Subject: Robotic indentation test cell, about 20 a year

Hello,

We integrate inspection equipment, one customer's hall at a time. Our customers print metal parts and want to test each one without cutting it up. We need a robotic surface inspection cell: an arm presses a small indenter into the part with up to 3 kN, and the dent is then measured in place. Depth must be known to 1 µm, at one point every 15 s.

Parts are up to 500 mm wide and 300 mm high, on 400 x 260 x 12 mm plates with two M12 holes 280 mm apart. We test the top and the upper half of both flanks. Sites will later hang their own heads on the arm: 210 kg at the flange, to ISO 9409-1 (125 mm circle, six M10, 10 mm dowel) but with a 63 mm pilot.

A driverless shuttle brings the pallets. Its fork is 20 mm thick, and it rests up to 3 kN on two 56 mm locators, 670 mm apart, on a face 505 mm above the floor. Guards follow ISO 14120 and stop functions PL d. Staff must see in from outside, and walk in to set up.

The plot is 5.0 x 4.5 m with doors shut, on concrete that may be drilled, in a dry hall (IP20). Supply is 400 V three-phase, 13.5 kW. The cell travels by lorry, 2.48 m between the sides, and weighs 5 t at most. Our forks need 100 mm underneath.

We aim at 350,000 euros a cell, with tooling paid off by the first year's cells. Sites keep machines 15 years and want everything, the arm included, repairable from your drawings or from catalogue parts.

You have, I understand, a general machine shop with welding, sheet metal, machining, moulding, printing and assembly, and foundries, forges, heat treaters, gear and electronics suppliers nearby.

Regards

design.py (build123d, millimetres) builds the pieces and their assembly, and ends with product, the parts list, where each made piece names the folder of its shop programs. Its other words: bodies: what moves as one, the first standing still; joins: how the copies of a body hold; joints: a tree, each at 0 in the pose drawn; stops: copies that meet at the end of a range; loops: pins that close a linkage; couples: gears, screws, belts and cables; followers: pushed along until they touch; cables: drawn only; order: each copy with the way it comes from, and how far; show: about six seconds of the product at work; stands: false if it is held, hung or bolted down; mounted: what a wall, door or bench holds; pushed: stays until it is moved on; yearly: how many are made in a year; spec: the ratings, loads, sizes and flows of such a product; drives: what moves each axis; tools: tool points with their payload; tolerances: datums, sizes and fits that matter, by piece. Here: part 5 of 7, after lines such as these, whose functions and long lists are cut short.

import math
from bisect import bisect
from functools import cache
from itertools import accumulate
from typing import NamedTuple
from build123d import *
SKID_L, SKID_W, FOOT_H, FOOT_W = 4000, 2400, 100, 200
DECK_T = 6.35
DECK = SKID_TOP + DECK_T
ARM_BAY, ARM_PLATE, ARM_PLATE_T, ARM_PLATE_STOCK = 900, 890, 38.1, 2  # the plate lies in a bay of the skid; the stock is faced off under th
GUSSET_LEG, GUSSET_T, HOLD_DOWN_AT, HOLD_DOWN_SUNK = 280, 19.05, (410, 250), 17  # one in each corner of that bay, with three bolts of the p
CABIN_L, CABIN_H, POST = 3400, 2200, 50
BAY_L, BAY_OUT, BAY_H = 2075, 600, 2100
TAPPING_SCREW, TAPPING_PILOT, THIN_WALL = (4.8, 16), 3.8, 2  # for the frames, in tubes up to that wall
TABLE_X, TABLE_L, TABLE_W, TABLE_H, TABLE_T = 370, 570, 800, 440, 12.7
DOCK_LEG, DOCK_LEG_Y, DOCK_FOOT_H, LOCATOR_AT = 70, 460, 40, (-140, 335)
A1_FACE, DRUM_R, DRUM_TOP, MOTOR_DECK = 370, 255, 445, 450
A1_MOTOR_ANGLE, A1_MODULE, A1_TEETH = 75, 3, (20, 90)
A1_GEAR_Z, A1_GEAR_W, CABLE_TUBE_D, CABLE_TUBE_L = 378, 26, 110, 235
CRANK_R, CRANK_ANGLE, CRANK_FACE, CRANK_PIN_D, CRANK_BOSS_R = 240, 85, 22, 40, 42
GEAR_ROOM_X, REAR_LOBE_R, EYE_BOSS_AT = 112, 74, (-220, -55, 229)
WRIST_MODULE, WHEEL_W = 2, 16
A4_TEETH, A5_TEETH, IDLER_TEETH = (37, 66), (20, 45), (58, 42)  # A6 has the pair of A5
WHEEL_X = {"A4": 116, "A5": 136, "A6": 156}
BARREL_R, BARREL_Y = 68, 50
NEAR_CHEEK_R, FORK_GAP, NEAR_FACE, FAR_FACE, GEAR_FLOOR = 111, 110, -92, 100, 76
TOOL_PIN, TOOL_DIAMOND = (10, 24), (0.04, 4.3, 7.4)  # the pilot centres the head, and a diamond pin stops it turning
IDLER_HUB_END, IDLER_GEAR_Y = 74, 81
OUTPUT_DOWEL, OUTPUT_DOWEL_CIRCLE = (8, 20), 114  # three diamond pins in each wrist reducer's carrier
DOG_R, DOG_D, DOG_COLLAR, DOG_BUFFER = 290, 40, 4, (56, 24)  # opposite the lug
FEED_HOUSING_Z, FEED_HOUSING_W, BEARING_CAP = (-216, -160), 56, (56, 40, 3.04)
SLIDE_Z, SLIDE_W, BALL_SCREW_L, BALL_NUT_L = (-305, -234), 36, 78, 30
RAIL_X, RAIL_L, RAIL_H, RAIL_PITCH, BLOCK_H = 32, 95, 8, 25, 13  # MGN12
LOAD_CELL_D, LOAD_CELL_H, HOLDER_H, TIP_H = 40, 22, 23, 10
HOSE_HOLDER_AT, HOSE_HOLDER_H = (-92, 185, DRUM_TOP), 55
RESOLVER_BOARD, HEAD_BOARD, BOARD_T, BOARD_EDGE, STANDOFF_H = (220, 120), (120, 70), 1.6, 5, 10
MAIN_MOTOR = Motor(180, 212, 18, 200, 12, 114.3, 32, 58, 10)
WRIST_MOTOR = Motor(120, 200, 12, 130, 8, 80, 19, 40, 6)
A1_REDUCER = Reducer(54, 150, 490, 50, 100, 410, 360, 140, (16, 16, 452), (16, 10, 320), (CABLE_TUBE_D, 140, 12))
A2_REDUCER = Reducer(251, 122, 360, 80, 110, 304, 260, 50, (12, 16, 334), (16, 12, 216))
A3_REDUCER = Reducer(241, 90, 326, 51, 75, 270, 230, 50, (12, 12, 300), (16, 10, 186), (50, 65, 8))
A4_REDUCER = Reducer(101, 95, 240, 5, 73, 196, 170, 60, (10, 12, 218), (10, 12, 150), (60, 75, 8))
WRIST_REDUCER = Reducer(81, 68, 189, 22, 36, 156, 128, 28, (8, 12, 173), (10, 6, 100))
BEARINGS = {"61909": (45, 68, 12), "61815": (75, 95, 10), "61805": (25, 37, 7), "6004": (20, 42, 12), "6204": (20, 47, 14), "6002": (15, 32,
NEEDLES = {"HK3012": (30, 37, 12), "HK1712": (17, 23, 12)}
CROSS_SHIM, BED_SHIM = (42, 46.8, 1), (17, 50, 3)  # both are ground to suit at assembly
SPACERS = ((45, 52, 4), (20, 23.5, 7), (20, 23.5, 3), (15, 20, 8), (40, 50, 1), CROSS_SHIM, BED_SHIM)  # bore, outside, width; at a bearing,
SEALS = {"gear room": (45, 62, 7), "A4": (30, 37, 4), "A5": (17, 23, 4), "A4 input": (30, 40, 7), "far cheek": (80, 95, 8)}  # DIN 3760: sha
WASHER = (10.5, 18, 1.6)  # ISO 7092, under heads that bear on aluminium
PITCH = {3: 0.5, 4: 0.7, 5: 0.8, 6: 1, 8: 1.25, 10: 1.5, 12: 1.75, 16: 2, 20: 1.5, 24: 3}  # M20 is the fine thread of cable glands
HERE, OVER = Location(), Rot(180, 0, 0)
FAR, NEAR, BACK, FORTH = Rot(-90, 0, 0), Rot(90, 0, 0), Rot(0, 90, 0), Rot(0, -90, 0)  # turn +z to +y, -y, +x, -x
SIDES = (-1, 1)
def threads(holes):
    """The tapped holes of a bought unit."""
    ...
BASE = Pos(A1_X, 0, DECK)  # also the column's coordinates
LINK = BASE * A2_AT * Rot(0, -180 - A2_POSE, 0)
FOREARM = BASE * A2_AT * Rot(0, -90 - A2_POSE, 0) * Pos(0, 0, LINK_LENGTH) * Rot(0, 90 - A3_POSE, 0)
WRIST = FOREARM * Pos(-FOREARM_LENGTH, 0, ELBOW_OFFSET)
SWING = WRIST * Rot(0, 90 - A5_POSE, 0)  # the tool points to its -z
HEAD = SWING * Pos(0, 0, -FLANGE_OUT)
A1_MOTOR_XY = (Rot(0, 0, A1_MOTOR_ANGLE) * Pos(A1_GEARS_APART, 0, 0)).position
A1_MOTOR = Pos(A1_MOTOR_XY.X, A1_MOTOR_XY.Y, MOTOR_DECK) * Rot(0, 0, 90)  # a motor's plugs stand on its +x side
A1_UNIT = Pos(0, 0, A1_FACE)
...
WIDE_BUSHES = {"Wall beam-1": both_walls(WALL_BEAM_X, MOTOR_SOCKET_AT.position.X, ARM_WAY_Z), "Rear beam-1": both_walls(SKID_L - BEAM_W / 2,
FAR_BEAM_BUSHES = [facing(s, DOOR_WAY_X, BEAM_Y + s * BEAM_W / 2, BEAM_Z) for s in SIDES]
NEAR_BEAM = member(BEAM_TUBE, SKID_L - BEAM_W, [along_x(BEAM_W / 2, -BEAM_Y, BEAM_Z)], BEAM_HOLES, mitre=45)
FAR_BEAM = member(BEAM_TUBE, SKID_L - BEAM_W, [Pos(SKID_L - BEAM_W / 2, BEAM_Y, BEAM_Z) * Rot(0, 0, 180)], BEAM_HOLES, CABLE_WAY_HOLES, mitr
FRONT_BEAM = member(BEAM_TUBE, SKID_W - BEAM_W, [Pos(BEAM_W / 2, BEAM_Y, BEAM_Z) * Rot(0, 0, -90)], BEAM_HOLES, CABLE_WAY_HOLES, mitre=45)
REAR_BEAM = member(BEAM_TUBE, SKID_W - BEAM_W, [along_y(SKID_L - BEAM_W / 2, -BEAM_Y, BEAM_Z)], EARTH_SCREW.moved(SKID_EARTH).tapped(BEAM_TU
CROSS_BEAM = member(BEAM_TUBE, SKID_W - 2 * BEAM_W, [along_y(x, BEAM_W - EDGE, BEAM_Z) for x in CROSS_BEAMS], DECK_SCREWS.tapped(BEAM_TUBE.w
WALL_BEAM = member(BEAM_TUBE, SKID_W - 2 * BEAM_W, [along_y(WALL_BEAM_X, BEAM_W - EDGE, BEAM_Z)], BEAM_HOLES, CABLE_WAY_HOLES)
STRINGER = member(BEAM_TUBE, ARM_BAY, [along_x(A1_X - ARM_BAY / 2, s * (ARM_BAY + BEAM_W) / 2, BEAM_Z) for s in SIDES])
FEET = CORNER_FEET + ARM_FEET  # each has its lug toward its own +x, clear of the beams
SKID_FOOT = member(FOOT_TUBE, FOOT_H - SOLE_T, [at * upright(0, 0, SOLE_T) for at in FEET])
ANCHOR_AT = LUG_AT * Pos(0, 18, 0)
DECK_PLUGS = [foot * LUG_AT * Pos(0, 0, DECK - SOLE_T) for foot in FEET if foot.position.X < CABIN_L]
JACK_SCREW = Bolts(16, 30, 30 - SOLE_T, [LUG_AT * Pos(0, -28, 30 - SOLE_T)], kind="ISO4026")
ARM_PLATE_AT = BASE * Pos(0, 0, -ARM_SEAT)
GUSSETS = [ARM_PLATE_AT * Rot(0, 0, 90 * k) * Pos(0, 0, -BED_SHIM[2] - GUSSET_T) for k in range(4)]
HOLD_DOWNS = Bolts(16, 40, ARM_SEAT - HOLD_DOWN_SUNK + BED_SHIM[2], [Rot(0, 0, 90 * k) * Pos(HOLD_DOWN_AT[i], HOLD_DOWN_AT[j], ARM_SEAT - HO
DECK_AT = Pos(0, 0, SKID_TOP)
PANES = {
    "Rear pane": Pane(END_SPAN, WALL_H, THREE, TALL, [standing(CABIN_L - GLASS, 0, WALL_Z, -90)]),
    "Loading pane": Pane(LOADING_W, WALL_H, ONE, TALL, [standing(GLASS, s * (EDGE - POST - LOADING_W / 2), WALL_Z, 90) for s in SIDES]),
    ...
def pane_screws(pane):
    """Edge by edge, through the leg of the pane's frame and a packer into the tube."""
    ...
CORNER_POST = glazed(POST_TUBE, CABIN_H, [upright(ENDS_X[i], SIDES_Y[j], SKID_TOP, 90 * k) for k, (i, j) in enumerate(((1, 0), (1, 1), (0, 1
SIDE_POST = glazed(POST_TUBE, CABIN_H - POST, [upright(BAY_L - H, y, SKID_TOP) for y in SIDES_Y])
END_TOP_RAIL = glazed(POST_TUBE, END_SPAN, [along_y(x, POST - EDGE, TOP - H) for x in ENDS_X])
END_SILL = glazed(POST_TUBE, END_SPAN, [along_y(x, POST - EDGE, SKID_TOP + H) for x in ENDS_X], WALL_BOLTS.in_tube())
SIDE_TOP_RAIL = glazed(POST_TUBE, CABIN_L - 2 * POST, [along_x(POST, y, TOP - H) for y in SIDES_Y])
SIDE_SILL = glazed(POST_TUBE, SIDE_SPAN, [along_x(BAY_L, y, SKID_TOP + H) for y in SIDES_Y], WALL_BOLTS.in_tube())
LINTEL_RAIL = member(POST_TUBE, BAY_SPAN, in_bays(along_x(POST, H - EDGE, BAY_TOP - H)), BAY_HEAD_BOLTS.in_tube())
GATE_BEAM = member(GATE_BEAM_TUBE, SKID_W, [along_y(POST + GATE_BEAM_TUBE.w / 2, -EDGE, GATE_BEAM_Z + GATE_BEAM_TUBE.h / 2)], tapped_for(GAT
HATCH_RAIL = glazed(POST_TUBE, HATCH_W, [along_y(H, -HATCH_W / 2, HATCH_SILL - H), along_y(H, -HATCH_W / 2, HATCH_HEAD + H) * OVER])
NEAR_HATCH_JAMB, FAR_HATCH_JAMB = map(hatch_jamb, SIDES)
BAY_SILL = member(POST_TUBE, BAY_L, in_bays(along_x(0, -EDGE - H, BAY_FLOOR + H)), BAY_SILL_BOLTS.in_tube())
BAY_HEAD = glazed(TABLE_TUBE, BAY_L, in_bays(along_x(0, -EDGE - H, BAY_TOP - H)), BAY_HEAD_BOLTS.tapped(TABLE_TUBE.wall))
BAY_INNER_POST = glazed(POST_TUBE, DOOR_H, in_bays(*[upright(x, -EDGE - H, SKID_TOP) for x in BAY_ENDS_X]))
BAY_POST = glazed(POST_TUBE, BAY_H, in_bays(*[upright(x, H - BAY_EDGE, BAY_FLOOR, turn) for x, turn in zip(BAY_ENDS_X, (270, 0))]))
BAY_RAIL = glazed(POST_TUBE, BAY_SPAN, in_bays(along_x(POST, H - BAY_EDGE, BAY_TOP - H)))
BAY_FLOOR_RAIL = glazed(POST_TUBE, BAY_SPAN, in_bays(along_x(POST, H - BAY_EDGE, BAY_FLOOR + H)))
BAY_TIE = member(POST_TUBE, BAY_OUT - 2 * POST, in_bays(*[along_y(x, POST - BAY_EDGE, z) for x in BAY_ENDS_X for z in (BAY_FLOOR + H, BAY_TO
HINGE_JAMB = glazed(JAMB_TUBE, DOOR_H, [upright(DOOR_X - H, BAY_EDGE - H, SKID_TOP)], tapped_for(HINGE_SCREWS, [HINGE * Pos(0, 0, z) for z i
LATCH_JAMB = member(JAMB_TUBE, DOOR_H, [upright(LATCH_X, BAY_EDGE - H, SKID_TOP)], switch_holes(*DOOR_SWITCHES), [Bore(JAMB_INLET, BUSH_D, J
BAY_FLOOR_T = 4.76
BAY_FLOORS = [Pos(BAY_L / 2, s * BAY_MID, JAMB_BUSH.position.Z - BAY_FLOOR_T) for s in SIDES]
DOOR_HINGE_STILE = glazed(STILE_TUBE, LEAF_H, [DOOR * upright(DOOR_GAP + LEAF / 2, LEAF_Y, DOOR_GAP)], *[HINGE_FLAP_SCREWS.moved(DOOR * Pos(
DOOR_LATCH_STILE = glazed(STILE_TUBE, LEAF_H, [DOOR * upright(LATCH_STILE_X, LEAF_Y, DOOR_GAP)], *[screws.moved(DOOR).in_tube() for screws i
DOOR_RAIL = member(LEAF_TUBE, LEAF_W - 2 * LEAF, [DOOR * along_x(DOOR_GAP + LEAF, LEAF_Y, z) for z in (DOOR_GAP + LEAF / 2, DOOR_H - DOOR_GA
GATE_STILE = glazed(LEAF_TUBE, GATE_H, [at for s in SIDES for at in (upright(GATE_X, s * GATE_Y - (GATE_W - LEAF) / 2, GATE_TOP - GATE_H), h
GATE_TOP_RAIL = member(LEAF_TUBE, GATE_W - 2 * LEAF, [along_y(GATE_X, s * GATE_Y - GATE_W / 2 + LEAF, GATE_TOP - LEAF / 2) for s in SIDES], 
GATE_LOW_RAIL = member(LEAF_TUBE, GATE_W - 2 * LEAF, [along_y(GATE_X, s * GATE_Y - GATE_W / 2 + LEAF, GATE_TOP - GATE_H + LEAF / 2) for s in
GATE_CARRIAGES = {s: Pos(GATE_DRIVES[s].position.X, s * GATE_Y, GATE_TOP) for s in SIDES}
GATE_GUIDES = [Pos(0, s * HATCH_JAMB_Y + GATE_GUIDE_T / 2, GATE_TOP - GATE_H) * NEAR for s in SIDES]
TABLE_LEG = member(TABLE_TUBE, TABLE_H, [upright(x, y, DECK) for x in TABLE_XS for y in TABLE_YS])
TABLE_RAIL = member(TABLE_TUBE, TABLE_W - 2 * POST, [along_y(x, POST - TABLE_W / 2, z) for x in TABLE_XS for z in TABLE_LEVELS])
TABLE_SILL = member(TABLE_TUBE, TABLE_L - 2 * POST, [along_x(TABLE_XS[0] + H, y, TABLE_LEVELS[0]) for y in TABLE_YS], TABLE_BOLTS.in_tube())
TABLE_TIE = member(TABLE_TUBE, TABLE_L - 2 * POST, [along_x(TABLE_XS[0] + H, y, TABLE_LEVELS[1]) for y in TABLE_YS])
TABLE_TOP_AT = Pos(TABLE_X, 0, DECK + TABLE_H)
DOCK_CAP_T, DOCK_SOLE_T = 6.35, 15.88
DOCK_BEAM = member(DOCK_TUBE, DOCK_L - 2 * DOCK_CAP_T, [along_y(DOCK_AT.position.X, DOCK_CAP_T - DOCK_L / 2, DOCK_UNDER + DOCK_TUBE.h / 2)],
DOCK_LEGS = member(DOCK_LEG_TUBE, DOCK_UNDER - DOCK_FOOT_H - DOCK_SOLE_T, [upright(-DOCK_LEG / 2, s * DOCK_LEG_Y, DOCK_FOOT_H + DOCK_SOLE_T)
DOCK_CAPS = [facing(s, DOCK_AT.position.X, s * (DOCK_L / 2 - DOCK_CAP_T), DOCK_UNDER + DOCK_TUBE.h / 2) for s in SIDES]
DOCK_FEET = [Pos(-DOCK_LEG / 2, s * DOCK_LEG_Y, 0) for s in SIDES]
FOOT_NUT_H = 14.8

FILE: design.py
def make_dock_leg():
    return sawn(DOCK_LEGS)


# ================================================================ Putting it together
PLACES, BODIES, JOINS, ORDER = {}, {"cell": []}, [], []  # filled by the benches below
MEMBERS = {
    "Near beam": NEAR_BEAM, "Far beam": FAR_BEAM, "Front beam": FRONT_BEAM, "Rear beam": REAR_BEAM, "Cross beam": CROSS_BEAM, "Wall beam": WALL_BEAM, "Stringer": STRINGER, "Skid foot": SKID_FOOT,
    "Corner post": CORNER_POST, "Side post": SIDE_POST, "End top rail": END_TOP_RAIL, "End sill": END_SILL, "Side top rail": SIDE_TOP_RAIL, "Side sill": SIDE_SILL, "Lintel rail": LINTEL_RAIL,
    "Bay rail": BAY_RAIL, "Bay post": BAY_POST, "Bay sill": BAY_SILL, "Bay head": BAY_HEAD, "Bay inner post": BAY_INNER_POST, "Bay floor rail": BAY_FLOOR_RAIL, "Bay tie": BAY_TIE,
    "Hinge jamb": HINGE_JAMB, "Latch jamb": LATCH_JAMB, "Gate beam": GATE_BEAM, "Hatch rail": HATCH_RAIL, "Near hatch jamb": NEAR_HATCH_JAMB, "Far hatch jamb": FAR_HATCH_JAMB,
    "Door hinge stile": DOOR_HINGE_STILE, "Door latch stile": DOOR_LATCH_STILE, "Door rail": DOOR_RAIL, "Gate stile": GATE_STILE, "Gate top rail": GATE_TOP_RAIL, "Gate low rail": GATE_LOW_RAIL,
    "Table leg": TABLE_LEG, "Table rail": TABLE_RAIL, "Table sill": TABLE_SILL, "Table tie": TABLE_TIE, "Dock beam": DOCK_BEAM, "Dock leg": DOCK_LEGS,
}  # fmt: skip
SCREW_NAMES = {"ISO4762": "Cap screw", "ISO4017": "Hexagon bolt", "ISO7380": "Button screw", "ISO10642": "Countersunk screw", "ISO4026": "Set screw"}
SCREWS, EXTENTS = {}, {}  # name: standard, size, length; copy: two opposite corners
UP, DOWN = (0, 0, 1), (0, 0, -1)


def way(at, local=UP):
    """A direction of `at`, in the cell's coordinates."""
    return [round(v, 6) for v in (at * Pos(*local)).position - at.position]


def spot(at):
    return [round(v, 4) for v in at.position]


def join(kind, first, *others):
    JOINS.extend([first, other, kind] for other in others)


def touching(first, second, frame):
    """Whether two straight members or plates, both square to `frame`, share a face."""
    a, b = ([(frame.inverse() * corner).position for corner in EXTENTS[name]] for name in (first, second))
    laps = sorted(min(max(p), max(q)) - max(min(p), min(q)) for p, q in zip(zip(*a), zip(*b)))
    return laps[0] > -0.01 and laps[1] > 2


def wall_behind(screws, place):
    """The wall of the tube that a row of screws goes into."""
    point = place * screws.heads[0] * Pos(0, 0, -screws.grip - 1)
    inside = lambda m, p: 0 < p.X < m.length and abs(p.Y) < m.tube.w / 2 and abs(p.Z) < m.tube.h / 2
    return next(m.tube.wall for m in MEMBERS.values() for at in m.places if inside(m, (at.inverse() * point).position))

class Bench:
    """A sub-assembly and the steps that build it."""

    def __init__(self, name):
        self.name, self.steps, self.copies = name, [], []

    def put(self, direction, travel, *items):
        """Items are (piece, body, place); gives the copies' names."""
        names = []
        for piece, body, place in items:
            PLACES.setdefault(piece, []).append(place)
            names.append(f"{piece}-{len(PLACES[piece])}")
            BODIES.setdefault(body, []).append(names[-1])
        self.steps.append({"put": names, "from": list(direction), "travel": travel} if self.steps else {"put": names})
        self.copies += names
        return names if len(names) > 1 else names[0]

    def take(self, other, direction, travel):
        ORDER.append({"group": other.name, "steps": other.steps})
        self.steps.append({"put": ["@" + other.name], "from": list(direction), "travel": travel} if self.steps else {"put": ["@" + other.name]})

    def screw(self, body, frame, bolts, singly=False, onward=None):
        """`onward` are further moves of the way out."""
        piece = f"{SCREW_NAMES[bolts.kind]} M{bolts.size}x{bolts.length}"
        SCREWS[piece] = (bolts.kind, bolts.size, bolts.length)
        heads = [frame * at for at in bolts.heads]
        for some in [[at] for at in heads] if singly else [heads]:
            self.put(way(some[0]), bolts.length + bolts.sunk + 2, *[(piece, body, at) for at in some])
            if onward:
                self.carry_on(onward)

    def carry_on(self, moves):
        """Adds moves to the last step's way out."""
        step = self.steps[-1]
        travel = step.pop("travel")
        step["path"] = [[v * travel for v in step.pop("from")], *moves]

    def bearing(self, size, at, inner, outer, direction, travel):
        return self.put(direction, travel, (f"Bearing {size} inner", inner, at), (f"Bearing {size} outer", outer, at))

    def spacer(self, size, body, at, direction, travel=60):
        self.put(direction, travel, ("Spacer {:g}x{:g}x{:g}".format(*size), body, at))

    def seal(self, name, body, at, direction, seat, travel=60):
        join("press", self.put(direction, travel, ("Shaft seal {}x{}x{}".format(*SEALS[name]), body, at)), seat)

    def circlip(self, size, body, at, travel, shaft):
        join("snap", self.put(way(at), travel, (f"Circlip {size}", body, at)), shaft)

    def dowels(self, piece, body, places, tight_in):
        """Each stands half out of the face at its place."""
        for at in places:
            join("press", tight_in, self.put(way(at), 15, (piece, body, at * Pos(0, 0, -OUTPUT_DOWEL[1] / 2))))

    def buffers(self, piece, body, frame, places):
        for at in places:
            self.put(way(frame * at), 16, (piece, body, frame * at))

    def stop(self, piece, body, unit_at, at, buffers):
        """It gets its buffers first, and is then laid on the reducer's flange."""
        stop = Bench(f"{piece} {len(PLACES.get(piece, ())) + 1}")
        stop.put(UP, 0, (piece, body, unit_at * at))
        stop.buffers("End buffer", body, unit_at * at, buffers)
        self.take(stop, way(unit_at), 100)

    def earth(self, at):
        self.put(way(at), 10, ("Earth lug", "cell", at))
        self.screw("cell", at, EARTH_SCREW)

    def weld(self, piece, place, low, high, direction=UP, travel=250, body="cell", frame=HERE):
        """MAG fillet welds, to all of this frame that the copy touches."""
        name = self.put(direction, travel, (piece, body, place))
        EXTENTS[name] = (place * Pos(*low), place * Pos(*high))
        join("weld", name, *[other for other in self.copies if other in EXTENTS and other != name and touching(name, other, frame)])

    def members(self, piece, which=slice(None), **how):
        m = MEMBERS[piece]
        over = m.tube.w / 2 if m.mitre else 0
        for place in m.places[which]:
            self.weld(piece, place, (-over, -m.tube.w / 2, -m.tube.h / 2), (m.length + over, m.tube.w / 2, m.tube.h / 2), **how)

    def plate(self, piece, place, length, width, thickness, **how):
        self.weld(piece, place, (-length / 2, -width / 2, 0), (length / 2, width / 2, thickness), **how)

    def glaze(self, piece, which=slice(None), body="cell", side=DOWN, travel=60):
        """Each pane goes in with its frame, which is packed out to the tubes and screwed to them from inside."""
        for place in PANES[piece].places[which]:
            self.put(way(place, side), travel, (piece, body, place), (piece + " frame", body, place))
            self.put(way(place), 42, *[("Pane packer", body, place * at * Pos(0, 0, -screws.grip)) for screws in pane_screws(PANES[piece]) for at in screws.heads])
            for screws in pane_screws(PANES[piece]):
                aside = [42 * v for v in way(place)]
                if wall_behind(screws, place) > THIN_WALL:
                    self.screw(body, place, screws, onward=[aside])
                else:
                    self.put(way(place * screws.heads[0]), TAPPING_SCREW[1] + 2, *[("Tapping screw", body, place * at) for at in screws.heads])
                    self.carry_on([aside])

    def motor(self, size, m, at, turn, body, rotor):
        """A servo motor as it is sold; gives its case and its rotor."""
        fixed = [(f"{size} motor {part}", body, at) for part in ("stator", "brake", "resolver")] + [(f"{size} motor bearing", body, at * Pos(0, 0, z)) for z in (4, motor_stations(m)[4])]
        return self.put(way(at), m.reach + 160, (f"{size} motor case", body, at), (f"{size} motor rotor", rotor, at * Rot(0, 0, turn)), *fixed)[:2]

    def reducer(self, size, unit, at, case, carrier, spindle, direction, travel, turn=0, output=None):
        """A reducer as it is sold, its carrier turned to `output`; gives its carrier and its input."""
        races = [(f"{size} reducer bearing", case, at * Pos(0, 0, z)) for z in (waist(unit)[1], waist(unit)[0] - bearing_width(unit))]
        rest = [(f"{size} reducer case", case, at), (f"{size} reducer discs", carrier, output or at), (f"{size} reducer seal", case, at), *races]
        if unit.shaft_seal:
            rest += [(f"{size} reducer seal", case, at * Pos(0, 0, -unit.length - 5) * OVER), (f"{size} reducer shaft seal", carrier, at * Pos(0, 0, -unit.length))]
        return self.put(direction, travel, (f"{size} reducer carrier", carrier, output or at), (f"{size} reducer input", spindle, at * Rot(0, 0, turn)), *rest)[:2]

    def bush(self, at, wall, piece="Cable bush"):
        join("snap", self.put(way(at), 12, (piece, "cell", at)), wall)

    def switch(self, piece, at, screws=SWITCH_SCREWS):
        self.put(way(at), 30, (piece, "cell", at))
        self.screw("cell", at, screws)

    def board(self, piece, body, frame, at, screws, under):
        self.put(way(frame * at), 20, *[("Standoff", body, frame * head * Pos(0, 0, -BOARD_T - STANDOFF_H)) for head in screws.heads])
        self.screw(body, frame, under)
        self.put(way(frame * at), 20, (piece, body, frame * at))
        self.screw(body, frame, screws)


def meshing(angle, teeth):
    """How a pinion is turned when it stands at `angle` from a wheel that points a tooth at it."""
    return angle + 180 + 180 / teeth


def geared_motor(name, size, m, at, gear_at, body):
    """A motor with its pinion shrunk onto the keyed shaft. Warmed to 160 C it slides on up to the shoulder, so no force passes the motor's bearings."""
    bench = Bench(f"{name} motor")
    _, rotor = bench.motor(size, m, at, (at.inverse() * gear_at).orientation.Z, body, f"{name} rotor")
    join("press", rotor, bench.put(way(at, DOWN), 100, (f"{name} pinion", f"{name} rotor", gear_at)))
    return bench


def build_wrist():
    line, wrist = WRIST * BACK, Bench("wrist")
    a5_turn, a6_turn = (Rot(0, 0, WRIST_DRIVES[axis][0]) for axis in ("A5", "A6"))
    rear, front = way(line), way(line, DOWN)

    small = Bench("A6 pinion")
    a6_pinion = small.put(UP, 0, ("A6 bevel pinion", "A6 shaft", line * a6_turn))
    combined = small.put(rear, 280, ("Combined bearing NX25", "A5 shaft", line * Pos(0, 0, A6_PINION_BEARINGS[0])))
    small.put(rear, 280, ("Lock ring", "A5 shaft", line * a5_turn))
    small_inner, small_outer = small.bearing("61805", line * Pos(0, 0, A6_PINION_BEARINGS[1]), "A6 shaft", "A5 shaft", rear, 280)
    small.circlip(BEARINGS["61805"][0], "A6 shaft", line * Pos(0, 0, A6_CIRCLIP_Z), 240, a6_pinion)
    join("press", a6_pinion, small_inner)
    pinions = Bench("bevel pinions")
    a5_pinion = pinions.put(UP, 0, ("A5 bevel pinion", "A5 shaft", line * a5_turn))
    pinions.take(small, front, 300)
    pins = [pinions.put(way(at), 10, ("Dowel 4x6", "A5 shaft", at * OVER)) for at in (line * a5_turn * pin for pin in LOCK_PINS)]
    rings = [pinions.bearing("61909", line * Pos(0, 0, A5_PINION_BEARINGS[0]), "A5 shaft", "wrist", rear, 320)]
    cartridge = Bench("pinion cartridge")
    sleeve = cartridge.put(UP, 0, ("Pinion cartridge", "wrist", line))
    cartridge.take(pinions, front, 340)  # warmed to 80 C, the cartridge takes the front bearing without force
    rings.append(cartridge.bearing("61909", line * Pos(0, 0, A5_PINION_BEARINGS[1]), "A5 shaft", "wrist", rear, 40))  # one sleeve presses on both its rings
    cartridge.circlip(BEARINGS["61909"][0], "A5 shaft", line * Pos(0, 0, A5_CIRCLIP_Z), 15, a5_pinion)
    join("press", sleeve, *[outer for _, outer in rings])
    join("press", a5_pinion, *[inner for inner, _ in rings], combined, small_outer, *pins)
    body = wrist.put(UP, 0, ("Wrist body", "wrist", WRIST))
    wrist.take(cartridge, rear, 360)
    join("glue", sleeve, body)  # retaining compound in both seats: a press fit would close the bearings under it

    far, far_side, tool = way(WRIST * FAR), SWING * FAR_SIDE, way(SWING, DOWN)
    fork = Bench("swing housing")
    swing = fork.put(UP, 0, ("Swing housing", "swing", SWING))
    fork.buffers("Wrist buffer", "swing", SWING, WRIST_BUFFERS)
    wrist.take(fork, tool, 220)
    hub = Bench("idler hub")
    journal = hub.put(UP, 0, ("Idler hub", "wrist", WRIST * FAR))
    hub_rings = [hub.bearing("6004", WRIST * FAR * Pos(0, 0, BARREL_Y + z), "A6 idler", "wrist", far, 40) for z in (0, 12)]
    idler = hub.put(way(WRIST * NEAR), 110, ("A6 bevel shaft", "A6 idler", far_side))
    hub.spacer(SPACERS[1], "A6 idler", far_side * Pos(0, 0, IDLER_HUB_END), far)
    hub.put(way(far_side, (1, 0, 0)), 10, ("Key", "A6 idler", far_side * BEVEL_KEY_SEAT))
    join("press", journal, *[outer for _, outer in hub_rings])
    join("press", idler, *[inner for inner, _ in hub_rings])
    wrist.take(hub, far, 120)
    wrist.screw("wrist", WRIST * FAR, IDLER_HUB_SCREWS)
    wrist.seal("far cheek", "swing", far_side * Pos(0, 0, FORK_GAP / 2), far, swing)
    inner, outer = wrist.bearing("61815", far_side * Pos(0, 0, FAR_BEARING_Y), "wrist", "swing", far, 60)
    join("press", inner, journal)
    join("press", outer, swing)

    cross_at = far_side * Pos(CROSS_SHAFT, 0, 0) * Rot(0, 0, meshing(0, IDLER_TEETH[1]))
    cross = Bench("cross shaft")
    cross_shaft = cross.put(UP, 0, ("A6 bevel shaft", "A6 cross shaft", cross_at))
    cross_rings = [cross.bearing("6204", cross_at * Pos(0, 0, BARREL_Y + k * BEARINGS["6204"][2]), "A6 cross shaft", "swing", far, 70) for k in (0, 1)]
    cross.spacer(SPACERS[2], "A6 cross shaft", cross_at * Pos(0, 0, IDLER_GEAR_Y - SPACERS[2][2]), far)
    cross.put(way(cross_at, (1, 0, 0)), 10, ("Key", "A6 cross shaft", cross_at * BEVEL_KEY_SEAT))
    wrist.spacer(CROSS_SHIM, "swing", cross_at * Pos(0, 0, CROSS_SHOULDER), far)
    wrist.take(cross, far, 120)
    join("press", swing, *[outer for _, outer in cross_rings])
    gear_y = Pos(0, 0, IDLER_GEAR_Y)
    join("press", cross_shaft, *[inner for inner, _ in cross_rings], wrist.put(far, 40, ("Cross gear", "A6 cross shaft", cross_at * gear_y)))
    join("press", idler, wrist.put(far, 40, ("Idler gear", "A6 idler", far_side * gear_y)))
    cover = Bench("gear cover")
    lid = cover.put(UP, 0, ("Gear cover", "swing", SWING * GEAR_COVER))
    for x, shaft, spindle in ((0, idler, "A6 idler"), (CROSS_SHAFT, cross_shaft, "A6 cross shaft")):
        wrist.spacer(SPACERS[2], spindle, far_side * Pos(x, 0, IDLER_GEAR_Y + WHEEL_W), far)  # it hands the bevel's thrust on to the cover
        inner, outer = cover.bearing("6004", SWING * GEAR_COVER * Pos(x, 0, 0), spindle, "swing", way(WRIST * NEAR), 20)
        join("press", inner, shaft)
        join("press", outer, lid)
    wrist.take(cover, far, 30)
    for screws in (GEAR_COVER_SCREWS, WRIST_DRAIN):
        wrist.screw("swing", SWING * GEAR_COVER, screws)

    a5, near = Bench("A5 reducer"), way(WRIST * NEAR)
    carrier, a5_input = a5.reducer("Wrist", WRIST_REDUCER, SWING * A5_UNIT, "swing", "wrist", "A5 input", UP, 0, output=WRIST * A5_UNIT)
    join("press", a5_input, a5.put(far, 70, ("A5 bevel wheel", "A5 input", SWING * NEAR)))
    a5.dowels("Diamond pin 8x20", "wrist", [WRIST * A5_UNIT * at for at in OUTPUT_DOWELS], carrier)
    a5.put(far, 50, ("Friction shim", "wrist", WRIST * A5_UNIT))
    wrist.take(a5, near, 130)
    wrist.screw("wrist", WRIST * A5_UNIT, A5_CARRIER_BOLTS)
    wrist.screw("swing", SWING * A5_UNIT, A5_CASE_BOLTS)
    wrist.put(near, 50, ("A5 cover", "swing", SWING * A5_COVER))
    for screws in (A5_COVER_SCREWS, WRIST_FILLER):
        wrist.screw("swing", SWING * A5_COVER, screws)

    a6, at = Bench("A6 reducer"), SWING * A6_UNIT
    carrier, a6_input = a6.reducer("Wrist", WRIST_REDUCER, at, "swing", "flange", "A6 input", UP, 0, output=at * A6_CLOCKING)
    join("press", a6_input, a6.put(way(SWING), 70, ("A6 bevel wheel", "A6 input", SWING * OVER * Pos(0, 0, CROSS_SHAFT))))
    a6.dowels("Diamond pin 8x20", "flange", [at * A6_CLOCKING * dowel for dowel in OUTPUT_DOWELS], carrier)
    wrist.take(a6, tool, 120)
    wrist.screw("swing", at, A6_CASE_BOLTS)
    flange = wrist.put(tool, 30, ("Tool flange", "flange", at))
    wrist.screw("flange", at, TOOL_FLANGE_BOLTS)
    join("press", flange, wrist.put(tool, 30, ("Diamond pin 10x24", "flange", HEAD * TOOL_DOWEL * Pos(0, 0, TOOL_PIN[1] / 2) * OVER)))
    return wrist


def build_forearm():
    forearm, line, plate_at = Bench("forearm"), FOREARM * SHAFT_LINE, FOREARM * MOTOR_PLATE
    rear, front, far = way(line), way(line, DOWN), way(FOREARM * FAR)
    housing = forearm.put(UP, 0, ("Forearm", "forearm", FOREARM))
    forearm.reducer("A3", A3_REDUCER, FOREARM * A3_UNIT, "forearm", "link arm", "A3 rotor", far, 240, 90, LINK * LINK_HUBS[1])
    forearm.stop("A3 stop", "forearm", FOREARM * A3_UNIT, A3_STOP, A3_BUFFERS)
    for bolts in (A3_PLAIN_BOLTS, A3_STOP_BOLTS):
        forearm.screw("forearm", FOREARM * A3_UNIT, bolts)

    forearm.seal("gear room", "forearm", line * Pos(0, 0, GEAR_SEAL_X), rear, housing, 120)
    for piece, at in zip(("Dowel 8x20", "Diamond pin 8x20"), MOTOR_PLATE_DOWELS):
        forearm.dowels(piece, "forearm", [plate_at * at * Rot(0, 0, 90)], housing)

    shafts, tubes = Bench("wrist shafts"), {}
    for axis, (angle, _) in WRIST_DRIVES.items():
        at, body, bench = line * Rot(0, 0, angle), f"{axis} shaft", Bench(f"{axis} shaft")
        tubes[axis] = tube = bench.put(UP, 0, (f"{axis} shaft", body, at))
        if axis == "A4":
            inner, outer = bench.bearing("61909", line * Pos(0, 0, GEAR_BEARING_X), body, "forearm", rear, 50)
            join("press", inner, tube)
            join("press", outer, housing)
            bench.spacer(SPACERS[0], body, at * Pos(0, 0, GEAR_ROOM_X), rear)
        for (_, start, end), side in zip(needle_seats(axis), (rear, front)):
            if side == rear:
                bench.seal(axis, body, at * Pos(0, 0, start), rear, tube)
            join("press", tube, bench.put(side, 30, (f"Needle bearing {SHAFT_NEEDLES[axis]}", body, at * Pos(0, 0, end - NEEDLES[SHAFT_NEEDLES[axis]][2]))))
        if axis in SHAFT_THRUSTS:
            bench.put(rear, 70, (f"Thrust bearing {SHAFT_THRUSTS[axis]}", body, at * Pos(0, 0, WHEEL_X[axis] - 3.9)))
        join("glue", tube, bench.put(rear, 60, (f"{axis} wheel", body, at * Pos(0, 0, WHEEL_X[axis]))))  # the spline slides on, with retaining compound
        shafts.take(bench, rear, 1200)
    forearm.take(shafts, rear, 1200)
    forearm.spacer(SPACERS[3], "A6 shaft", line * Pos(0, 0, WHEEL_X["A6"] + WHEEL_W), rear)

    cover = Bench("motor plate")
    motor_plate = cover.put(UP, 0, ("Motor plate", "forearm", plate_at))
    inner, outer = cover.bearing("6002", plate_at, "A6 shaft", "forearm", front, 20)
    join("press", outer, motor_plate)
    join("press", inner, tubes["A6"])
    forearm.take(cover, rear, 40)
    forearm.screw("forearm", plate_at, MOTOR_PLATE_SCREWS)
    for axis, (angle, teeth) in WRIST_DRIVES.items():
        at = plate_at * WRIST_MOTORS[axis]
        gear_at = line * Pos(WRIST_MOTOR_XY[axis]) * Pos(0, 0, WHEEL_X[axis]) * Rot(0, 0, meshing(angle, teeth[0]))
        forearm.take(geared_motor(axis, "Wrist", WRIST_MOTOR, at, gear_at, "forearm"), rear, 320)
        forearm.screw("forearm", at, WRIST_MOTOR_BOLTS)

    a4, at = Bench("A4 reducer"), FOREARM * A4_UNIT
    _, a4_input = a4.reducer("A4", A4_REDUCER, at, "forearm", "wrist", "A4 shaft", UP, 0, 180)
    a4.seal("A4 input", "A4 shaft", at * Pos(0, 0, A4_INPUT_FRONT - SEALS["A4 input"][2]), front, a4_input)
    forearm.take(a4, front, 220)  # it and the wrist plug onto the splines while the motors turn slowly
    forearm.screw("forearm", at, A4_CASE_BOLTS)
    forearm.take(build_wrist(), front, 140)
    for head in A4_CARRIER_BOLTS.heads:
        forearm.put(front, 30, ("Washer", "wrist", at * head * Pos(0, 0, -WASHER[2])))
    forearm.screw("wrist", at, A4_CARRIER_BOLTS, singly=True)
    for screws in (ELBOW_PLUGS, EYE_PLUG, REAR_FILLER, REAR_DRAIN):
        forearm.screw("forearm", FOREARM, screws)
    forearm.motor("Main", MAIN_MOTOR, FOREARM * A3_MOTOR, 0, "forearm", "A3 rotor")
    forearm.screw("forearm", FOREARM * A3_MOTOR, MAIN_MOTOR_BOLTS)
    forearm.put(way(FOREARM * JUNCTION), 100, ("Harness box", "forearm", FOREARM * JUNCTION))
    forearm.screw("forearm", FOREARM * JUNCTION, JUNCTION_SCREWS)
    forearm.put(far, 10, *[("Cable clip", "forearm", FOREARM * at) for at in CLIP_STUDS.heads])
    return forearm


def build_arm():
    arm, far, near = Bench("arm"), (0, 1, 0), (0, -1, 0)
    arm.put(UP, 0, ("Base", "cell", BASE))
    _, a1_input = arm.reducer("A1", A1_REDUCER, BASE * A1_UNIT, "cell", "column", "A1 input", UP, 220, A1_MOTOR_ANGLE)
    track, dog_at = Bench("A1 stop"), BASE * A1_UNIT * A1_DOG
    track.put(UP, 0, ("A1 stop track", "cell", BASE * A1_UNIT * A1_TRACK))
    dog = track.put(UP, 50, ("A1 dog", "A1 dog", dog_at))
    join("press", dog, track.put(UP, 30, ("Dog buffer", "A1 dog", dog_at * Pos(0, 0, DOG_COLLAR))))
    track.spacer(SPACERS[4], "A1 dog", dog_at * Pos(0, 0, -DOG_CIRCLIP_Z), DOWN, 15)
    track.circlip(DOG_D, "A1 dog", dog_at * Pos(0, 0, -DOG_CIRCLIP_Z) * OVER, 10, dog)
    arm.take(track, UP, 120)
    for bolts in (A1_PLAIN_BOLTS, A1_STOP_BOLTS):
        arm.screw("cell", BASE * A1_UNIT, bolts)
    arm.put(way(A1_DRAIN), 80, ("Drain tube", "cell", BASE * A1_DRAIN))
    arm.screw("cell", BASE * A1_DRAIN, DRAIN_PLUG)
    join("press", a1_input, arm.put(UP, 60, ("A1 wheel", "A1 input", BASE * Pos(0, 0, A1_GEAR_Z) * Rot(0, 0, A1_MOTOR_ANGLE))))
    column = arm.put(UP, 100, ("Column", "column", BASE))
    arm.screw("column", BASE * A1_UNIT, A1_CARRIER_BOLTS)
    arm.screw("column", BASE, COLUMN_PLUGS)
    tube = arm.put(UP, 300, ("Cable tube", "column", BASE * Pos(0, 0, DRUM_TOP - CABLE_TUBE_L)))
    join("glue", tube, column)
    join("press", tube, arm.put(UP, 170, ("Cable insert", "column", BASE * Pos(0, 0, DRUM_TOP - 155))))
    arm.put(UP, 20, ("Hose holder", "column", BASE * Pos(HOSE_HOLDER_AT) * Rot(0, 0, 90)))
    gear_at = BASE * Pos(A1_MOTOR_XY.X, A1_MOTOR_XY.Y, A1_GEAR_Z) * Rot(0, 0, meshing(A1_MOTOR_ANGLE, A1_TEETH[0]))
    arm.take(geared_motor("A1", "Main", MAIN_MOTOR, BASE * A1_MOTOR, gear_at, "column"), UP, 300)
    arm.screw("column", BASE * A1_MOTOR, MAIN_MOTOR_BOLTS)

    arm.put(way(BALANCE, DOWN), 250, ("Balance cylinder", "cylinder", BALANCE), ("Balance rod", "rod", BALANCE * Pos(BALANCE_EYE.length, 0, 0)))
    for at in TRUNNIONS:
        arm.put(way(at), 80, ("Trunnion pin", "column", BASE * at))
        arm.screw("column", BASE * at, TRUNNION_SCREWS)

    arm.reducer("A2", A2_REDUCER, BASE * A2_UNIT, "column", "link arm", "A2 rotor", far, 320, 90, LINK * LINK_HUBS[0])
    for at in A2_STOPS:
        arm.stop("A2 stop", "column", BASE * A2_UNIT, at, [A2_BUFFER])
    for bolts in (A2_PLAIN_BOLTS, A2_STOP_BOLTS):
        arm.screw("column", BASE * A2_UNIT, bolts)
    arm.screw("column", BASE, SHOULDER_PLUGS)
    arm.motor("Main", MAIN_MOTOR, BASE * A2_MOTOR, 0, "column", "A2 rotor")
    arm.screw("column", BASE * A2_MOTOR, MAIN_MOTOR_BOLTS)

    link = Bench("link arm")
    casting_name = link.put(UP, 0, ("Link arm", "link arm", LINK))
    crank_pin = link.put(near, 70, ("Crank pin", "link arm", LINK * CRANK_SEAT))
    join("press", casting_name, crank_pin)
    arm.take(link, far, 150)
    arm.spacer(SPACERS[4], "link arm", LINK * CRANK_SEAT * Pos(0, 0, CRANK_CIRCLIP_Z - SPACERS[4][2]), near, 10)
    arm.carry_on([[40, 0, 80]])
    arm.circlip(CRANK_PIN_D, "link arm", LINK * CRANK_SEAT * Pos(0, 0, CRANK_CIRCLIP_Z), 10, crank_pin)
    arm.screw("link arm", LINK * LINK_HUBS[0], A2_CARRIER_BOLTS)
    arm.take(build_forearm(), near, 150)
    arm.screw("link arm", LINK * LINK_HUBS[1], A3_CARRIER_BOLTS)
    for hub, plugs, cover in zip(LINK_HUBS, HUB_PLUGS, HUB_COVERS):
        arm.screw("link arm", LINK * hub, plugs)
        arm.put(far, 100, ("Hub cover", "link arm", LINK * cover))
        arm.screw("link arm", LINK * cover, HUB_COVER_SCREWS)

    panel, at = Bench("connector plate"), BASE * BOX_PLATE
    panel.put(UP, 0, ("Connector plate", "cell", at))
    panel.board("Resolver board", "cell", at, RESOLVER_BOARD_AT, RESOLVER_BOARD_SCREWS, RESOLVER_STANDOFF_SCREWS)
    panel.put(way(at), 30, ("Motor socket", "cell", at * MOTOR_SOCKET_AT), *[("Data socket", "cell", at * socket) for socket in (DATA_SOCKET_AT, TOOL_SOCKET_AT)])
    for screws in (MOTOR_SOCKET_SCREWS, DATA_SOCKET_SCREWS):
        panel.screw("cell", at, screws)
    arm.take(panel, way(at), 50)
    arm.screw("cell", at, BOX_SCREWS)
    arm.earth(BASE * BASE_EARTH)
    return arm

def build_head():
    head, front, back = Bench("head"), way(HEAD * NEAR), way(HEAD * FAR)
    head.put(UP, 0, ("Head back plate", "flange", HEAD))
    head.put(front, 60, ("Shift stage", "flange", HEAD), ("Shift carriage", "cross slide", HEAD))
    head.screw("flange", HEAD, STAGE_SCREWS)
    cross_plate = head.put(front, 40, ("Cross plate", "cross slide", HEAD))
    join("press", cross_plate, head.put(front, 20, ("Dowel 8x20", "cross slide", HEAD * FEED_DOWEL * Pos(0, 0, -10))))
    head.screw("cross slide", HEAD, CARRIAGE_SCREWS)
    for s in SIDES:
        head.put(front, 40, *[(piece, body, HEAD * Pos(s * RAIL_X, 0, 0)) for piece, body in (("Guide rail", "cross slide"), ("Guide block", "feed slide"))])
    for rows, shift in ((slice(0, 2), 15), (slice(2, 4), -20)):  # the blocks are slid off the holes
        head.screw("cross slide", HEAD, RAIL_SCREWS._replace(heads=RAIL_SCREWS.heads[:4][rows] + RAIL_SCREWS.heads[4:][rows]))
        head.steps[-1]["aside"] = {f"Guide block-{k}": [0, 0, shift] for k in (1, 2)}

    feed = Bench("feed")
    feed.put(UP, 0, ("Feed slide", "feed slide", HEAD))
    ball_screw, _ = feed.put(UP, 70, ("Ball screw", "feed screw", HEAD), ("Ball nut", "feed slide", HEAD))
    feed.screw("feed slide", HEAD, NUT_SCREWS)
    rings = [feed.bearing("7200", HEAD * Pos(0, 0, FEED_HOUSING_Z[0] + z), "feed screw", "cross slide", UP, 60) for z in (0, 9)]
    join("press", ball_screw, *[inner for inner, _ in rings])
    feed.put(UP, 30, ("Bearing nut", "feed screw", HEAD * Pos(0, 0, BEARING_NUT_Z)))
    join("press", feed.put(UP, 70, ("Feed housing", "cross slide", HEAD)), *[outer for _, outer in rings])
    feed.put(back, 90, ("Bearing cap", "cross slide", HEAD * BEARING_CAP_AT))
    feed.screw("cross slide", HEAD, BEARING_CAP_SCREWS)
    coupling = feed.put(UP, 60, ("Feed coupling", "feed screw", HEAD))
    join("clamp", coupling, ball_screw, feed.put(UP, 40, ("Feed motor", "cross slide", HEAD), ("Feed motor shaft", "feed screw", HEAD))[1])
    feed.screw("cross slide", HEAD, FEED_MOTOR_SCREWS)
    holder_z = LOAD_CELL_H + HOLDER_H
    _, holder, scale, _ = [feed.put(DOWN, 25, (piece, "feed slide", HEAD * Pos(0, 0, SLIDE_Z[0] - z))) for piece, z in (("Load cell", 0), ("Indenter holder", holder_z), ("Depth scale", holder_z - SCALE_Z), ("Indenter", holder_z))]
    join("glue", holder, scale)
    head.take(feed, front, 120)
    head.screw("cross slide", HEAD, FEED_HOUSING_SCREWS)
    head.screw("feed slide", HEAD, BLOCK_SCREWS)
    head.put(front, 120, ("Interferometer", "cross slide", HEAD))
    head.screw("cross slide", HEAD, OPTICS_SCREWS)
    nose = Bench("nose")
    nose.put(UP, 0, ("Head bottom plate", "flange", HEAD))
    for piece, screws in (("Nose sensor", SENSOR_SCREWS), ("Nose ring", NOSE_SCREWS)):
        nose.put(DOWN, 20, (piece, "flange", HEAD * NOSE_AT))
        nose.screw("flange", HEAD, screws)
    nose.put(UP, 40, ("Depth gauge", "flange", HEAD * GAUGE_AT))
    nose.screw("flange", HEAD * GAUGE_AT, GAUGE_SCREWS)
    head.take(nose, DOWN, 40)
    head.screw("flange", HEAD, BOTTOM_SCREWS[1])
    panel = Bench("head front")
    panel.put(UP, 0, ("Head front plate", "flange", HEAD))
    panel.board("Head board", "flange", HEAD, HEAD_BOARD_AT, HEAD_BOARD_SCREWS, HEAD_STANDOFF_SCREWS)
    head.take(panel, front, 50)
    head.screw("flange", HEAD, BOTTOM_SCREWS[-1])
    for s in SIDES:
        outward = way(HEAD, (s, 0, 0))
        wall = head.put(outward, 30, ("Head wall", "flange", HEAD * HEAD_WALLS[s]))
        join("press", wall, *head.put(outward, 20, *[("Dowel 6x16", "flange", HEAD * at * OVER) for at in WALL_DOWELS[s]]))
        head.screw("flange", HEAD, wall_screws(s, "bottom", *SIDES))
    return head


def build_skid():
    skid = Bench("skid")
    for piece in ("Near beam", "Front beam", "Far beam", "Rear beam", "Cross beam", "Wall beam", "Stringer"):
        skid.members(piece)
    skid.members("Skid foot", direction=DOWN)
    for k, at in enumerate(FEET):
        join("weld", skid.put(DOWN, 30, ("Sole plate", "cell", at)), f"Skid foot-{k + 1}")
    for at in GUSSETS:
        skid.weld("Bed gusset", at, (ARM_BAY / 2 - GUSSET_LEG,) * 2 + (0,), (ARM_BAY / 2, ARM_BAY / 2, GUSSET_T))
    for at in CABLE_RESTS:
        skid.plate("Cable rest", at, *CABLE_REST)
    skid.plate("Ledge plate", LEDGE_AT, SKID_L - CABIN_L - 2, SKID_W - 24, DECK_T)
    return skid


def build_cabin():
    cabin, endwise = Bench("cabin"), dict(direction=(-1, 0, 0), travel=60)
    cabin.members("End sill", slice(1))
    cabin.members("Corner post", slice(2, 4))
    cabin.members("End top rail", slice(1))
    for piece in ("Near hatch jamb", "Far hatch jamb", "Hatch rail"):
        cabin.members(piece, **endwise)
    for at, jamb in zip(GATE_GUIDES, ("Near hatch jamb-1", "Far hatch jamb-1")):
        join("weld", cabin.put((1, 0, 0), 20, ("Gate guide", "cell", at)), jamb)
    cabin.members("Side top rail")
    cabin.members("Side post", direction=DOWN)
    cabin.members("Corner post", slice(2))
    cabin.members("End top rail", slice(1, 2))
    cabin.members("End sill", slice(1, 2), direction=DOWN)
    cabin.members("Side sill", direction=DOWN)
    cabin.members("Lintel rail", direction=DOWN)
    cabin.members("Gate beam", direction=(1, 0, 0), travel=120)
    return cabin


def build_bay(k):
    bay, outward = Bench(("near bay", "far bay")[k]), dict(direction=(0, SIDES[k], 0), travel=60)
    for piece in ("Bay sill", "Bay inner post", "Bay head", "Bay tie", "Bay post", "Bay rail", "Bay floor rail"):
        count = len(MEMBERS[piece].places) // 2
        bay.members(piece, slice(k * count, (k + 1) * count), **outward)
    bay.plate("Bay floor", BAY_FLOORS[k], BAY_SPAN, BAY_OUT - 2 * POST, BAY_FLOOR_T, direction=DOWN)
    for piece in ("Hinge jamb", "Latch jamb") * k:
        bay.members(piece, **outward)
    if k:
        for piece, at in zip(("Stop button", "Stop button", "Door lock", "Reset switch"), DOOR_SWITCHES):
            bay.switch(piece, at)
        bay.bush(JAMB_BUSH, "Bay floor-2", "Floor bush")
        bay.bush(JAMB_INLET, "Latch jamb-1")
    bay.glaze(("Bay pane", "Door side pane")[k])
    bay.glaze("Bay end pane", slice(2 * k, 2 * k + 2))
    bay.glaze("Bay roof pane", slice(k, k + 1))
    return bay


def build_table():
    table = Bench("table")
    table.members("Table sill", slice(1))
    table.members("Table leg", slice(0, None, 2))
    table.members("Table rail", direction=(0, 1, 0), travel=60)
    table.members("Table leg", slice(1, None, 2))
    table.members("Table sill", slice(1, 2), direction=DOWN)
    table.members("Table tie")
    table.plate("Table top", TABLE_TOP_AT, TABLE_L - 12, TABLE_W - 12, TABLE_T)
    return table


def build_dock():
    dock = Bench("dock")
    dock.members("Dock beam")
    for at in DOCK_CAPS:
        dock.plate("Dock cap", at, DOCK_TUBE.w - 4, DOCK_TUBE.h - 4, DOCK_CAP_T, direction=way(at), travel=20)
    dock.members("Dock leg", direction=DOWN)
    for at in DOCK_FEET:
        dock.plate("Dock sole", at * Pos(0, 0, DOCK_FOOT_H), DOCK_LEG - 3, DOCK_LEG - 3, DOCK_SOLE_T, direction=DOWN)
    for k, at in enumerate(DOCK_FEET):
        foot = Bench(f"dock foot {k + 1}")
        foot.put(UP, 0, ("Levelling foot", "cell", at))
        foot.put(UP, 60, ("Foot nut", "cell", at * Pos(0, 0, DOCK_FOOT_H - FOOT_NUT_H)))
        dock.take(foot, DOWN, 60)
    dock.put(UP, 30, ("Dock plate", "cell", DOCK_AT))
    dock.screw("cell", HERE, DOCK_SCREWS)
    for name, at in LOCATORS.items():
        dock.put(UP, 30, (name, "cell", at))
        dock.screw("cell", at, LOCATOR_SCREWS)
    for at in DOCK_STOPS:
        dock.put(UP, 30, ("Dock stop", "cell", at))
        dock.screw("cell", at, DOCK_STOP_SCREWS)
    dock.put(UP, 30, ("Dock coupler", "cell", COUPLER_AT))
    dock.screw("cell", HERE, COUPLER_SCREWS)
    return dock


def build_cell():
    cell = Bench("cell")
    cell.take(build_skid(), UP, 0)
    for beam, bushes in (*[(f"Cross beam-{k + 1}", row) for k, row in enumerate(CROSS_BEAM_BUSHES)], ("Far beam-1", FAR_BEAM_BUSHES), ("Wall beam-1", WALL_BEAM_BUSHES), ("Front beam-1", FRONT_BEAM_BUSHES)):
        for at in bushes:
            cell.bush(at, beam)
    for beam, bushes in WIDE_BUSHES.items():
        for at in bushes:
            cell.bush(at, beam, "Wide bush")
    cell.put(UP, 25, *[("Floor anchor", "cell", at * ANCHOR_AT) for at in FEET])
    for at in FEET:
        cell.screw("cell", at, JACK_SCREW)
    cell.put(UP, 50, *[("Spacer {:g}x{:g}x{:g}".format(*BED_SHIM), "cell", ARM_PLATE_AT * at * Pos(0, 0, -HOLD_DOWNS.grip)) for at in HOLD_DOWNS.heads])
    cell.put(UP, 50, ("Arm plate", "cell", ARM_PLATE_AT))
    cell.screw("cell", ARM_PLATE_AT, HOLD_DOWNS)
    for piece in ("Near deck", "Far deck"):
        cell.put(UP, 30, (piece, "cell", DECK_AT))
    cell.screw("cell", HERE, DECK_SCREWS)
    join("glue", cell.put(UP, 20, ("Port edging", "cell", Pos(CABLE_PORT_X, 0, DECK))), "Near deck-1", "Far deck-1")
    cell.earth(SKID_EARTH)
    for s, piece in zip(SIDES, ("Near deck-1", "Far deck-1")):
        for at in DECK_BUSHES[s]:
            cell.bush(at, piece)
        for at in DECK_PLUGS:
            if at.position.Y * s > 0:
                cell.bush(at, piece, "Deck plug")
    join("press", "Arm plate-1", *cell.put(UP, 50, *[(piece, "cell", BASE * at * Pos(0, 0, -BASE_PIN_L / 2)) for piece, at in zip(("Dowel 20x60", "Diamond pin"), BASE_PINS)]))
    cell.take(build_arm(), UP, 60)
    cell.screw("cell", BASE, ANCHOR_BOLTS, singly=True)

    cell.put(DOWN, 30, ("Head adapter", "flange", HEAD))
    cell.put(DOWN, 30, ("Head top plate", "flange", HEAD))
    cell.screw("flange", HEAD, TOOL_BOLTS)
    cell.take(build_head(), DOWN, 60)
    for s in SIDES:
        cell.screw("flange", HEAD, TOP_SCREWS[s])
        cell.screw("flange", HEAD, wall_screws(s, "top"))
    for s, piece in zip(SIDES, ("Head shell left", "Head shell right")):
        cell.put((s, 0, 0), 160, (piece, "flange", HEAD))
    for s in SIDES:
        cell.screw("flange", HEAD, SHELL_SCREWS[s])
    cell.put(UP, 50, ("Head socket", "flange", HEAD * HEAD_SOCKET))

    cell.take(build_table(), UP, 60)
    cell.screw("cell", HERE, TABLE_BOLTS)
    cell.put(UP, 30, ("Fixture plate", "cell", FIXTURE_AT))
    cell.screw("cell", HERE, FIXTURE_SCREWS)
    pallet = Bench("pallet")
    pallet.put(UP, 0, ("Pallet", "cell", PALLET_AT))
    for at, (piece, stud_at) in zip(SEATS_AT, STUDS_AT):
        join("clamp", cell.put(UP, 30, ("Pallet seat", "cell", at)), pallet.put(DOWN, 30, (piece, "cell", stud_at)))
        pallet.screw("cell", stud_at, STUD_SCREW)
        cell.screw("cell", at, SEAT_SCREWS)
    cell.take(pallet, UP, 30)
    cell.put(UP, 30, ("Test part", "cell", PART_AT))
    cell.put(UP, 40, *[("Clamp knob", "cell", at) for at in CLAMPS])

    cell.take(build_cabin(), UP, 2400)
    cell.screw("cell", HERE, WALL_BOLTS, singly=True)
    for s, jamb, switch in zip(SIDES, ("Near hatch jamb-1", "Far hatch jamb-1"), ("Stop button", "Reset switch")):
        cell.switch(switch, HATCH_SWITCHES[s])
        cell.switch("Muting sensor", MUTING_SENSORS[s])
        cell.switch("Light curtain", LIGHT_CURTAINS[s], CURTAIN_SCREWS)
        cell.bush(HATCH_INLETS[s], jamb)
    for piece in ("Loading pane", "Apron pane", "Transom pane", "Rear pane", "Side pane", "Lintel pane"):
        cell.glaze(piece)
    for k, at in enumerate(BAYS):
        cell.take(build_bay(k), (0, SIDES[k], 0), 60)
        for bolts in (BAY_SILL_BOLTS, BAY_HEAD_BOLTS):
            cell.screw("cell", at, bolts)
    gates, inward = list(zip(SIDES, ("near gate", "far gate"))), [120, 0, 0]
    for s, body in gates:
        cell.put(DOWN, 80, ("Gate drive", "cell", GATE_DRIVES[s]), ("Gate carriage", body, GATE_CARRIAGES[s]))
        cell.steps[-1] = {"put": cell.steps[-1]["put"], "path": [[0, 0, -10], inward]}
        cell.screw("cell", GATE_DRIVES[s], GATE_DRIVE_SCREWS, onward=[inward])
    for k, (s, body) in enumerate(gates):
        gate, how = Bench(body), dict(body=body, direction=(1, 0, 0), travel=40)
        gate.members("Gate stile", slice(2 * k, 2 * k + 1), **how)
        for piece in ("Gate top rail", "Gate low rail"):
            gate.members(piece, slice(k, k + 1), **how)
        gate.members("Gate stile", slice(2 * k + 1, 2 * k + 2), **how)
        cell.take(gate, (1, 0, 0), 100)
        cell.steps[-1] = {"put": ["@" + body], "path": [[0, s * 58, 0], inward, [0, -s * 100, 0]]}  # it slides into its guide
        cell.screw(body, HERE, GATE_SCREWS[s], onward=[inward])
        cell.glaze("Gate pane", slice(k, k + 1), body, UP, 140)

    door, outside = Bench("door"), way(DOOR, (0, 1, 0))
    for piece in ("Door hinge stile", "Door rail", "Door latch stile"):
        door.members(piece, body="door", frame=DOOR, direction=outside, travel=40)
    door.glaze("Door pane", body="door")
    for piece, screws in (("Door handle", HANDLE_SCREWS), ("Lock armature", ARMATURE_SCREWS)):
        door.put(outside, 30, (piece, "door", DOOR))
        door.screw("door", DOOR, screws)
    for z in HINGE_HEIGHTS:
        cell.put((0, 1, 0), 30, ("Hinge leaf", "cell", HINGE * Pos(0, 0, z)), ("Hinge flap", "door", DOOR * Pos(0, 0, z)))
        cell.screw("cell", HINGE * Pos(0, 0, z), HINGE_SCREWS)
    cell.take(door, way(DOOR, (0, -1, 0)), 60)
    for z in HINGE_HEIGHTS:
        cell.screw("door", DOOR * Pos(0, 0, z), HINGE_FLAP_SCREWS)
    for piece, at in (("Cabinet", CABINET_PLACE), ("Controller", CONTROLLER_PLACE)):
        _, door = cell.put(UP, 30, (piece, "cell", at), (piece + " door", "cell", at))
        cell.screw("cell", at, CABINET_BOLTS, onward=[[0, 0, 200], [500, 0, 0]])
        cell.steps[-1]["aside"] = {door: [600, 0, 0]}  # the door is open
    cell.switch("Stop button", STOP_BUTTONS[2])
    cell.take(build_dock(), (-1, 0, 0), 60)
    cell.screw("cell", HERE, DOCK_BOLTS)
    ORDER.extend(cell.steps)


build_cell()


# ================================================================ The product
def made(material, finish, *names, **more):
    return {name: {"folder": name.lower().replace(" ", "_"), "material": material, "finish": finish, **more} for name in names}


def bought(what, finish, material, parts):
    """parts: name and grams, or name and further words."""
    return {name: {"bought": what, "finish": finish, "material": material, **(more if isinstance(more, dict) else {"grams": more})} for name, more in parts.items()}


def stud(size, z0, z1):
    return {"male": True, "d": size, "pitch": PITCH[size], "from": [0, 0, z0], "to": [0, 0, z1]}


def servo(size, what, grams):
    finishes = {"case": (MOTOR_GREY, "aluminium"), "stator": ("copper", "steel"), "rotor": ("steel", "steel"), "bearing": ("chrome", "steel"), "brake": ("blackened steel", "steel"), "resolver": ("brass", "steel")}
    return {name: piece for (part, look), mass in zip(finishes.items(), grams) for name, piece in bought(what, *look, {f"{size} motor {part}": mass}).items()}


def cycloidal(size, what, grams, holes=(), ports=()):
    finishes = {"case": (GEAR_GREY, "steel"), "carrier": ("steel", "steel"), "discs": ("blackened steel", "steel"), "input": ("steel", "steel"), "bearing": ("chrome", "steel"), "seal": ("black rubber", "rubber NBR"), "shaft seal": ("black rubber", "rubber NBR")}
    pieces = {name: piece for (part, look), mass in zip(finishes.items(), grams) for name, piece in bought(what, *look, {f"{size} reducer {part}": mass}).items()}
    for part, tapped in (("carrier", holes), ("case", ports)):
        if tapped:
            pieces[f"{size} reducer {part}"]["threads"] = threads(tapped)
    return pieces


def hinge(name, on, moves, at, limits=None, pose=0):
    return {"name": name, "type": "hinge", "on": on, "moves": moves, "at": spot(at), "axis": way(at), **({"range": [v - pose for v in limits]} if limits else {})}


def slide(name, on, moves, at, axis, stroke):
    return {"name": name, "type": "slide", "on": on, "moves": moves, "at": spot(at), "axis": way(at, axis), "range": [0, stroke]}


def couple(follows, drive, ratio, follower, driver, unit=False):
    return {"follows": follows, "drive": drive, "ratio": ratio, "between": [follower, driver], **({"unit": True} if unit else {})}


def ratio(teeth):
    return -teeth[1] / teeth[0]


def servo_drive(joint, size, number, rated, peak, speed, **more):
    return {"joint": joint, "by": [f"{size} motor case-{number}", f"{size} motor rotor-{number}"], "rated": rated, "peak": peak, "speed": speed, "brake": True, **more}


def on(body, frame, *points):
    return [(body, (frame * Pos(*point)).position) for point in points]


def cable(d, finish, *runs, bend=5):
    """It runs straight from corner to corner, and round each with a radius of `bend` diameters where there is room."""
    bodies, points = zip(*[corner for run in runs for corner in run])
    legs = [b - a for a, b in zip(points, points[1:])]
    wanted = [0, *[bend * d * math.tan(math.radians(a.get_angle(b)) / 2) for a, b in zip(legs, legs[1:])], 0]
    share = [1, *[min(1, 0.99 * leg.length / max(a + b, 1)) for leg, a, b in zip(legs, wanted, wanted[1:])], 1]
    cut = [t * min(a, b) for t, a, b in zip(wanted, share, share[1:])]
    through = []
    for k, leg in enumerate(legs):
        heading = leg.normalized()
        ends = [(bodies[k], points[k] + heading * cut[k]), (bodies[k + 1], points[k + 1] - heading * cut[k + 1])]
        ends = ends if (ends[0][1] - ends[1][1]).length > d else ends[k == len(legs) - 1 :][:1]
        through += [[body, [round(v, 1) for v in point], [round(v, 4) for v in heading]] for body, point in ends]
    return {"d": d, "finish": finish, "through": through}


ORANGE, BLACK, BLUE, MOTOR_GREY, GEAR_GREY = "#f25c0e paint", "#1e1e20 paint", "#5e5eb4 paint", "#8c8c94 paint", "#5c5c62 paint"
PALE, DECK_GREY, GLAZING = "#f4f4bc paint", "#c4c4d4 paint", "#ffff80 clear"
STEEL, ALUMINIUM, GEAR_STEEL = "mild steel S235", "aluminium 6061-T6", "case-hardening steel 16MnCr5"
MEMBER_PAINT = {**dict.fromkeys(MEMBERS, PALE), **dict.fromkeys(list(MEMBERS)[:8], BLUE), **{name: "#b8b8b0 paint" if "Table" in name else BLACK for name in list(MEMBERS)[-6:]}}
COUNTERBALANCE = "hydropneumatic counterbalance cylinder 75/40 x 325, 40 to 100 bar over its stroke, with two 1 l gas accumulators charged to 35 bar and plain bearings in eye and trunnions"

PIECES = {
    **made("ductile iron", BLACK, "Base"),
    **made("ductile iron", ORANGE, "Column", "Link arm", "Swing housing"),
    **made("aluminium A356", ORANGE, "Forearm", "Wrist body"),
    **made(ALUMINIUM, ORANGE, "Motor plate", "A5 cover", "Gear cover", "Hub cover"),
    **made(STEEL, BLACK, "Connector plate", "A1 stop track", "A2 stop", "A3 stop", "Dock cap", "Dock sole"),
    **made(GEAR_STEEL, "steel", "A1 pinion", "A1 wheel", "A4 pinion", "A5 pinion", "A6 pinion", "A4 wheel", "A5 wheel", "A6 wheel", "Idler gear", "Cross gear", "A5 shaft", "A6 shaft"),
    **made("alloy steel 42CrMo4", "steel", "A4 shaft", "Idler hub", "Crank pin", "Lock ring"),
    **made("alloy steel 42CrMo4", "blackened steel", "Tool flange", "Trunnion pin", "A1 dog", "Head adapter"),
    **made("stainless steel 303", "stainless steel", "Indenter holder", "Nose ring"),
    **made("steel C45", "#d89040 brass", "Dock locator"),
    **made("steel C45", "nickel steel", "Near dock locator"),
    **made(STEEL, "#14145a paint", "Dock stop"),
    **made(ALUMINIUM, "aluminium", "Pinion cartridge", "Cable tube", "Head top plate", "Head bottom plate", "Head front plate", "Head back plate", "Feed housing", "Feed slide"),
    **made("PA12", "#a4a4a8 paint", "Head shell left", "Head shell right"),
    **made("FR4", "green plastic", "Resolver board", "Head board"),
    **{name: piece for member_name, paint in MEMBER_PAINT.items() for name, piece in made(STEEL, paint, member_name).items()},
    **made(STEEL, DECK_GREY, "Near deck", "Far deck", "Arm plate"),
    **made(STEEL, "#8484f4 paint", "Ledge plate"),
    **made(STEEL, BLUE, "Sole plate", "Bed gusset", "Cable rest"),
    **made(STEEL, PALE, "Bay floor", "Gate guide"),
    **made(STEEL, "blackened steel", "Bearing cap", "Head wall", "Cross plate"),
    **made(STEEL, "#b4b4f0 paint", "Table top"),
    **made(STEEL, "#b0f0b8 paint", "Fixture plate"),
    **made(STEEL, "#bcc8e4 paint", "Pallet"),
    **made(STEEL, "#98989a paint", "Dock plate"),
    **servo("Main", "AC servo motor 180 flange, 400 V, 5.5 kW, 28 Nm, 85 Nm peak, to 5400 rpm, with shaft seal, 24 V spring brake and resolver", (8800, 6600, 5600, 180, 2100, 490)),
    **servo("Wrist", "AC servo motor 120 flange, 400 V, 2.5 kW, 9.5 Nm, 28 Nm peak, to 5400 rpm, with shaft seal, 24 V spring brake and resolver", (3700, 2800, 2200, 57, 920, 150)),
    **cycloidal("A1", "hollow cycloidal reducer 54:1, 5000 Nm, with main bearings and drain port, sealed on both sides", (34000, 65000, 30000, 6900, 4400, 68, 40), ports=A1_DRAIN_PORT),
    **cycloidal("A2", "cycloidal reducer 251:1, 6000 Nm, with main bearings and seal", (14000, 33000, 14000, 1800, 2000, 45), A2_CARRIER_BOLTS.tapped()),
    **cycloidal("A3", "cycloidal reducer 241:1, 4500 Nm, with main bearings, sealed on both sides", (8700, 19000, 7600, 2700, 1100, 37, 8), A3_CARRIER_BOLTS.tapped()),
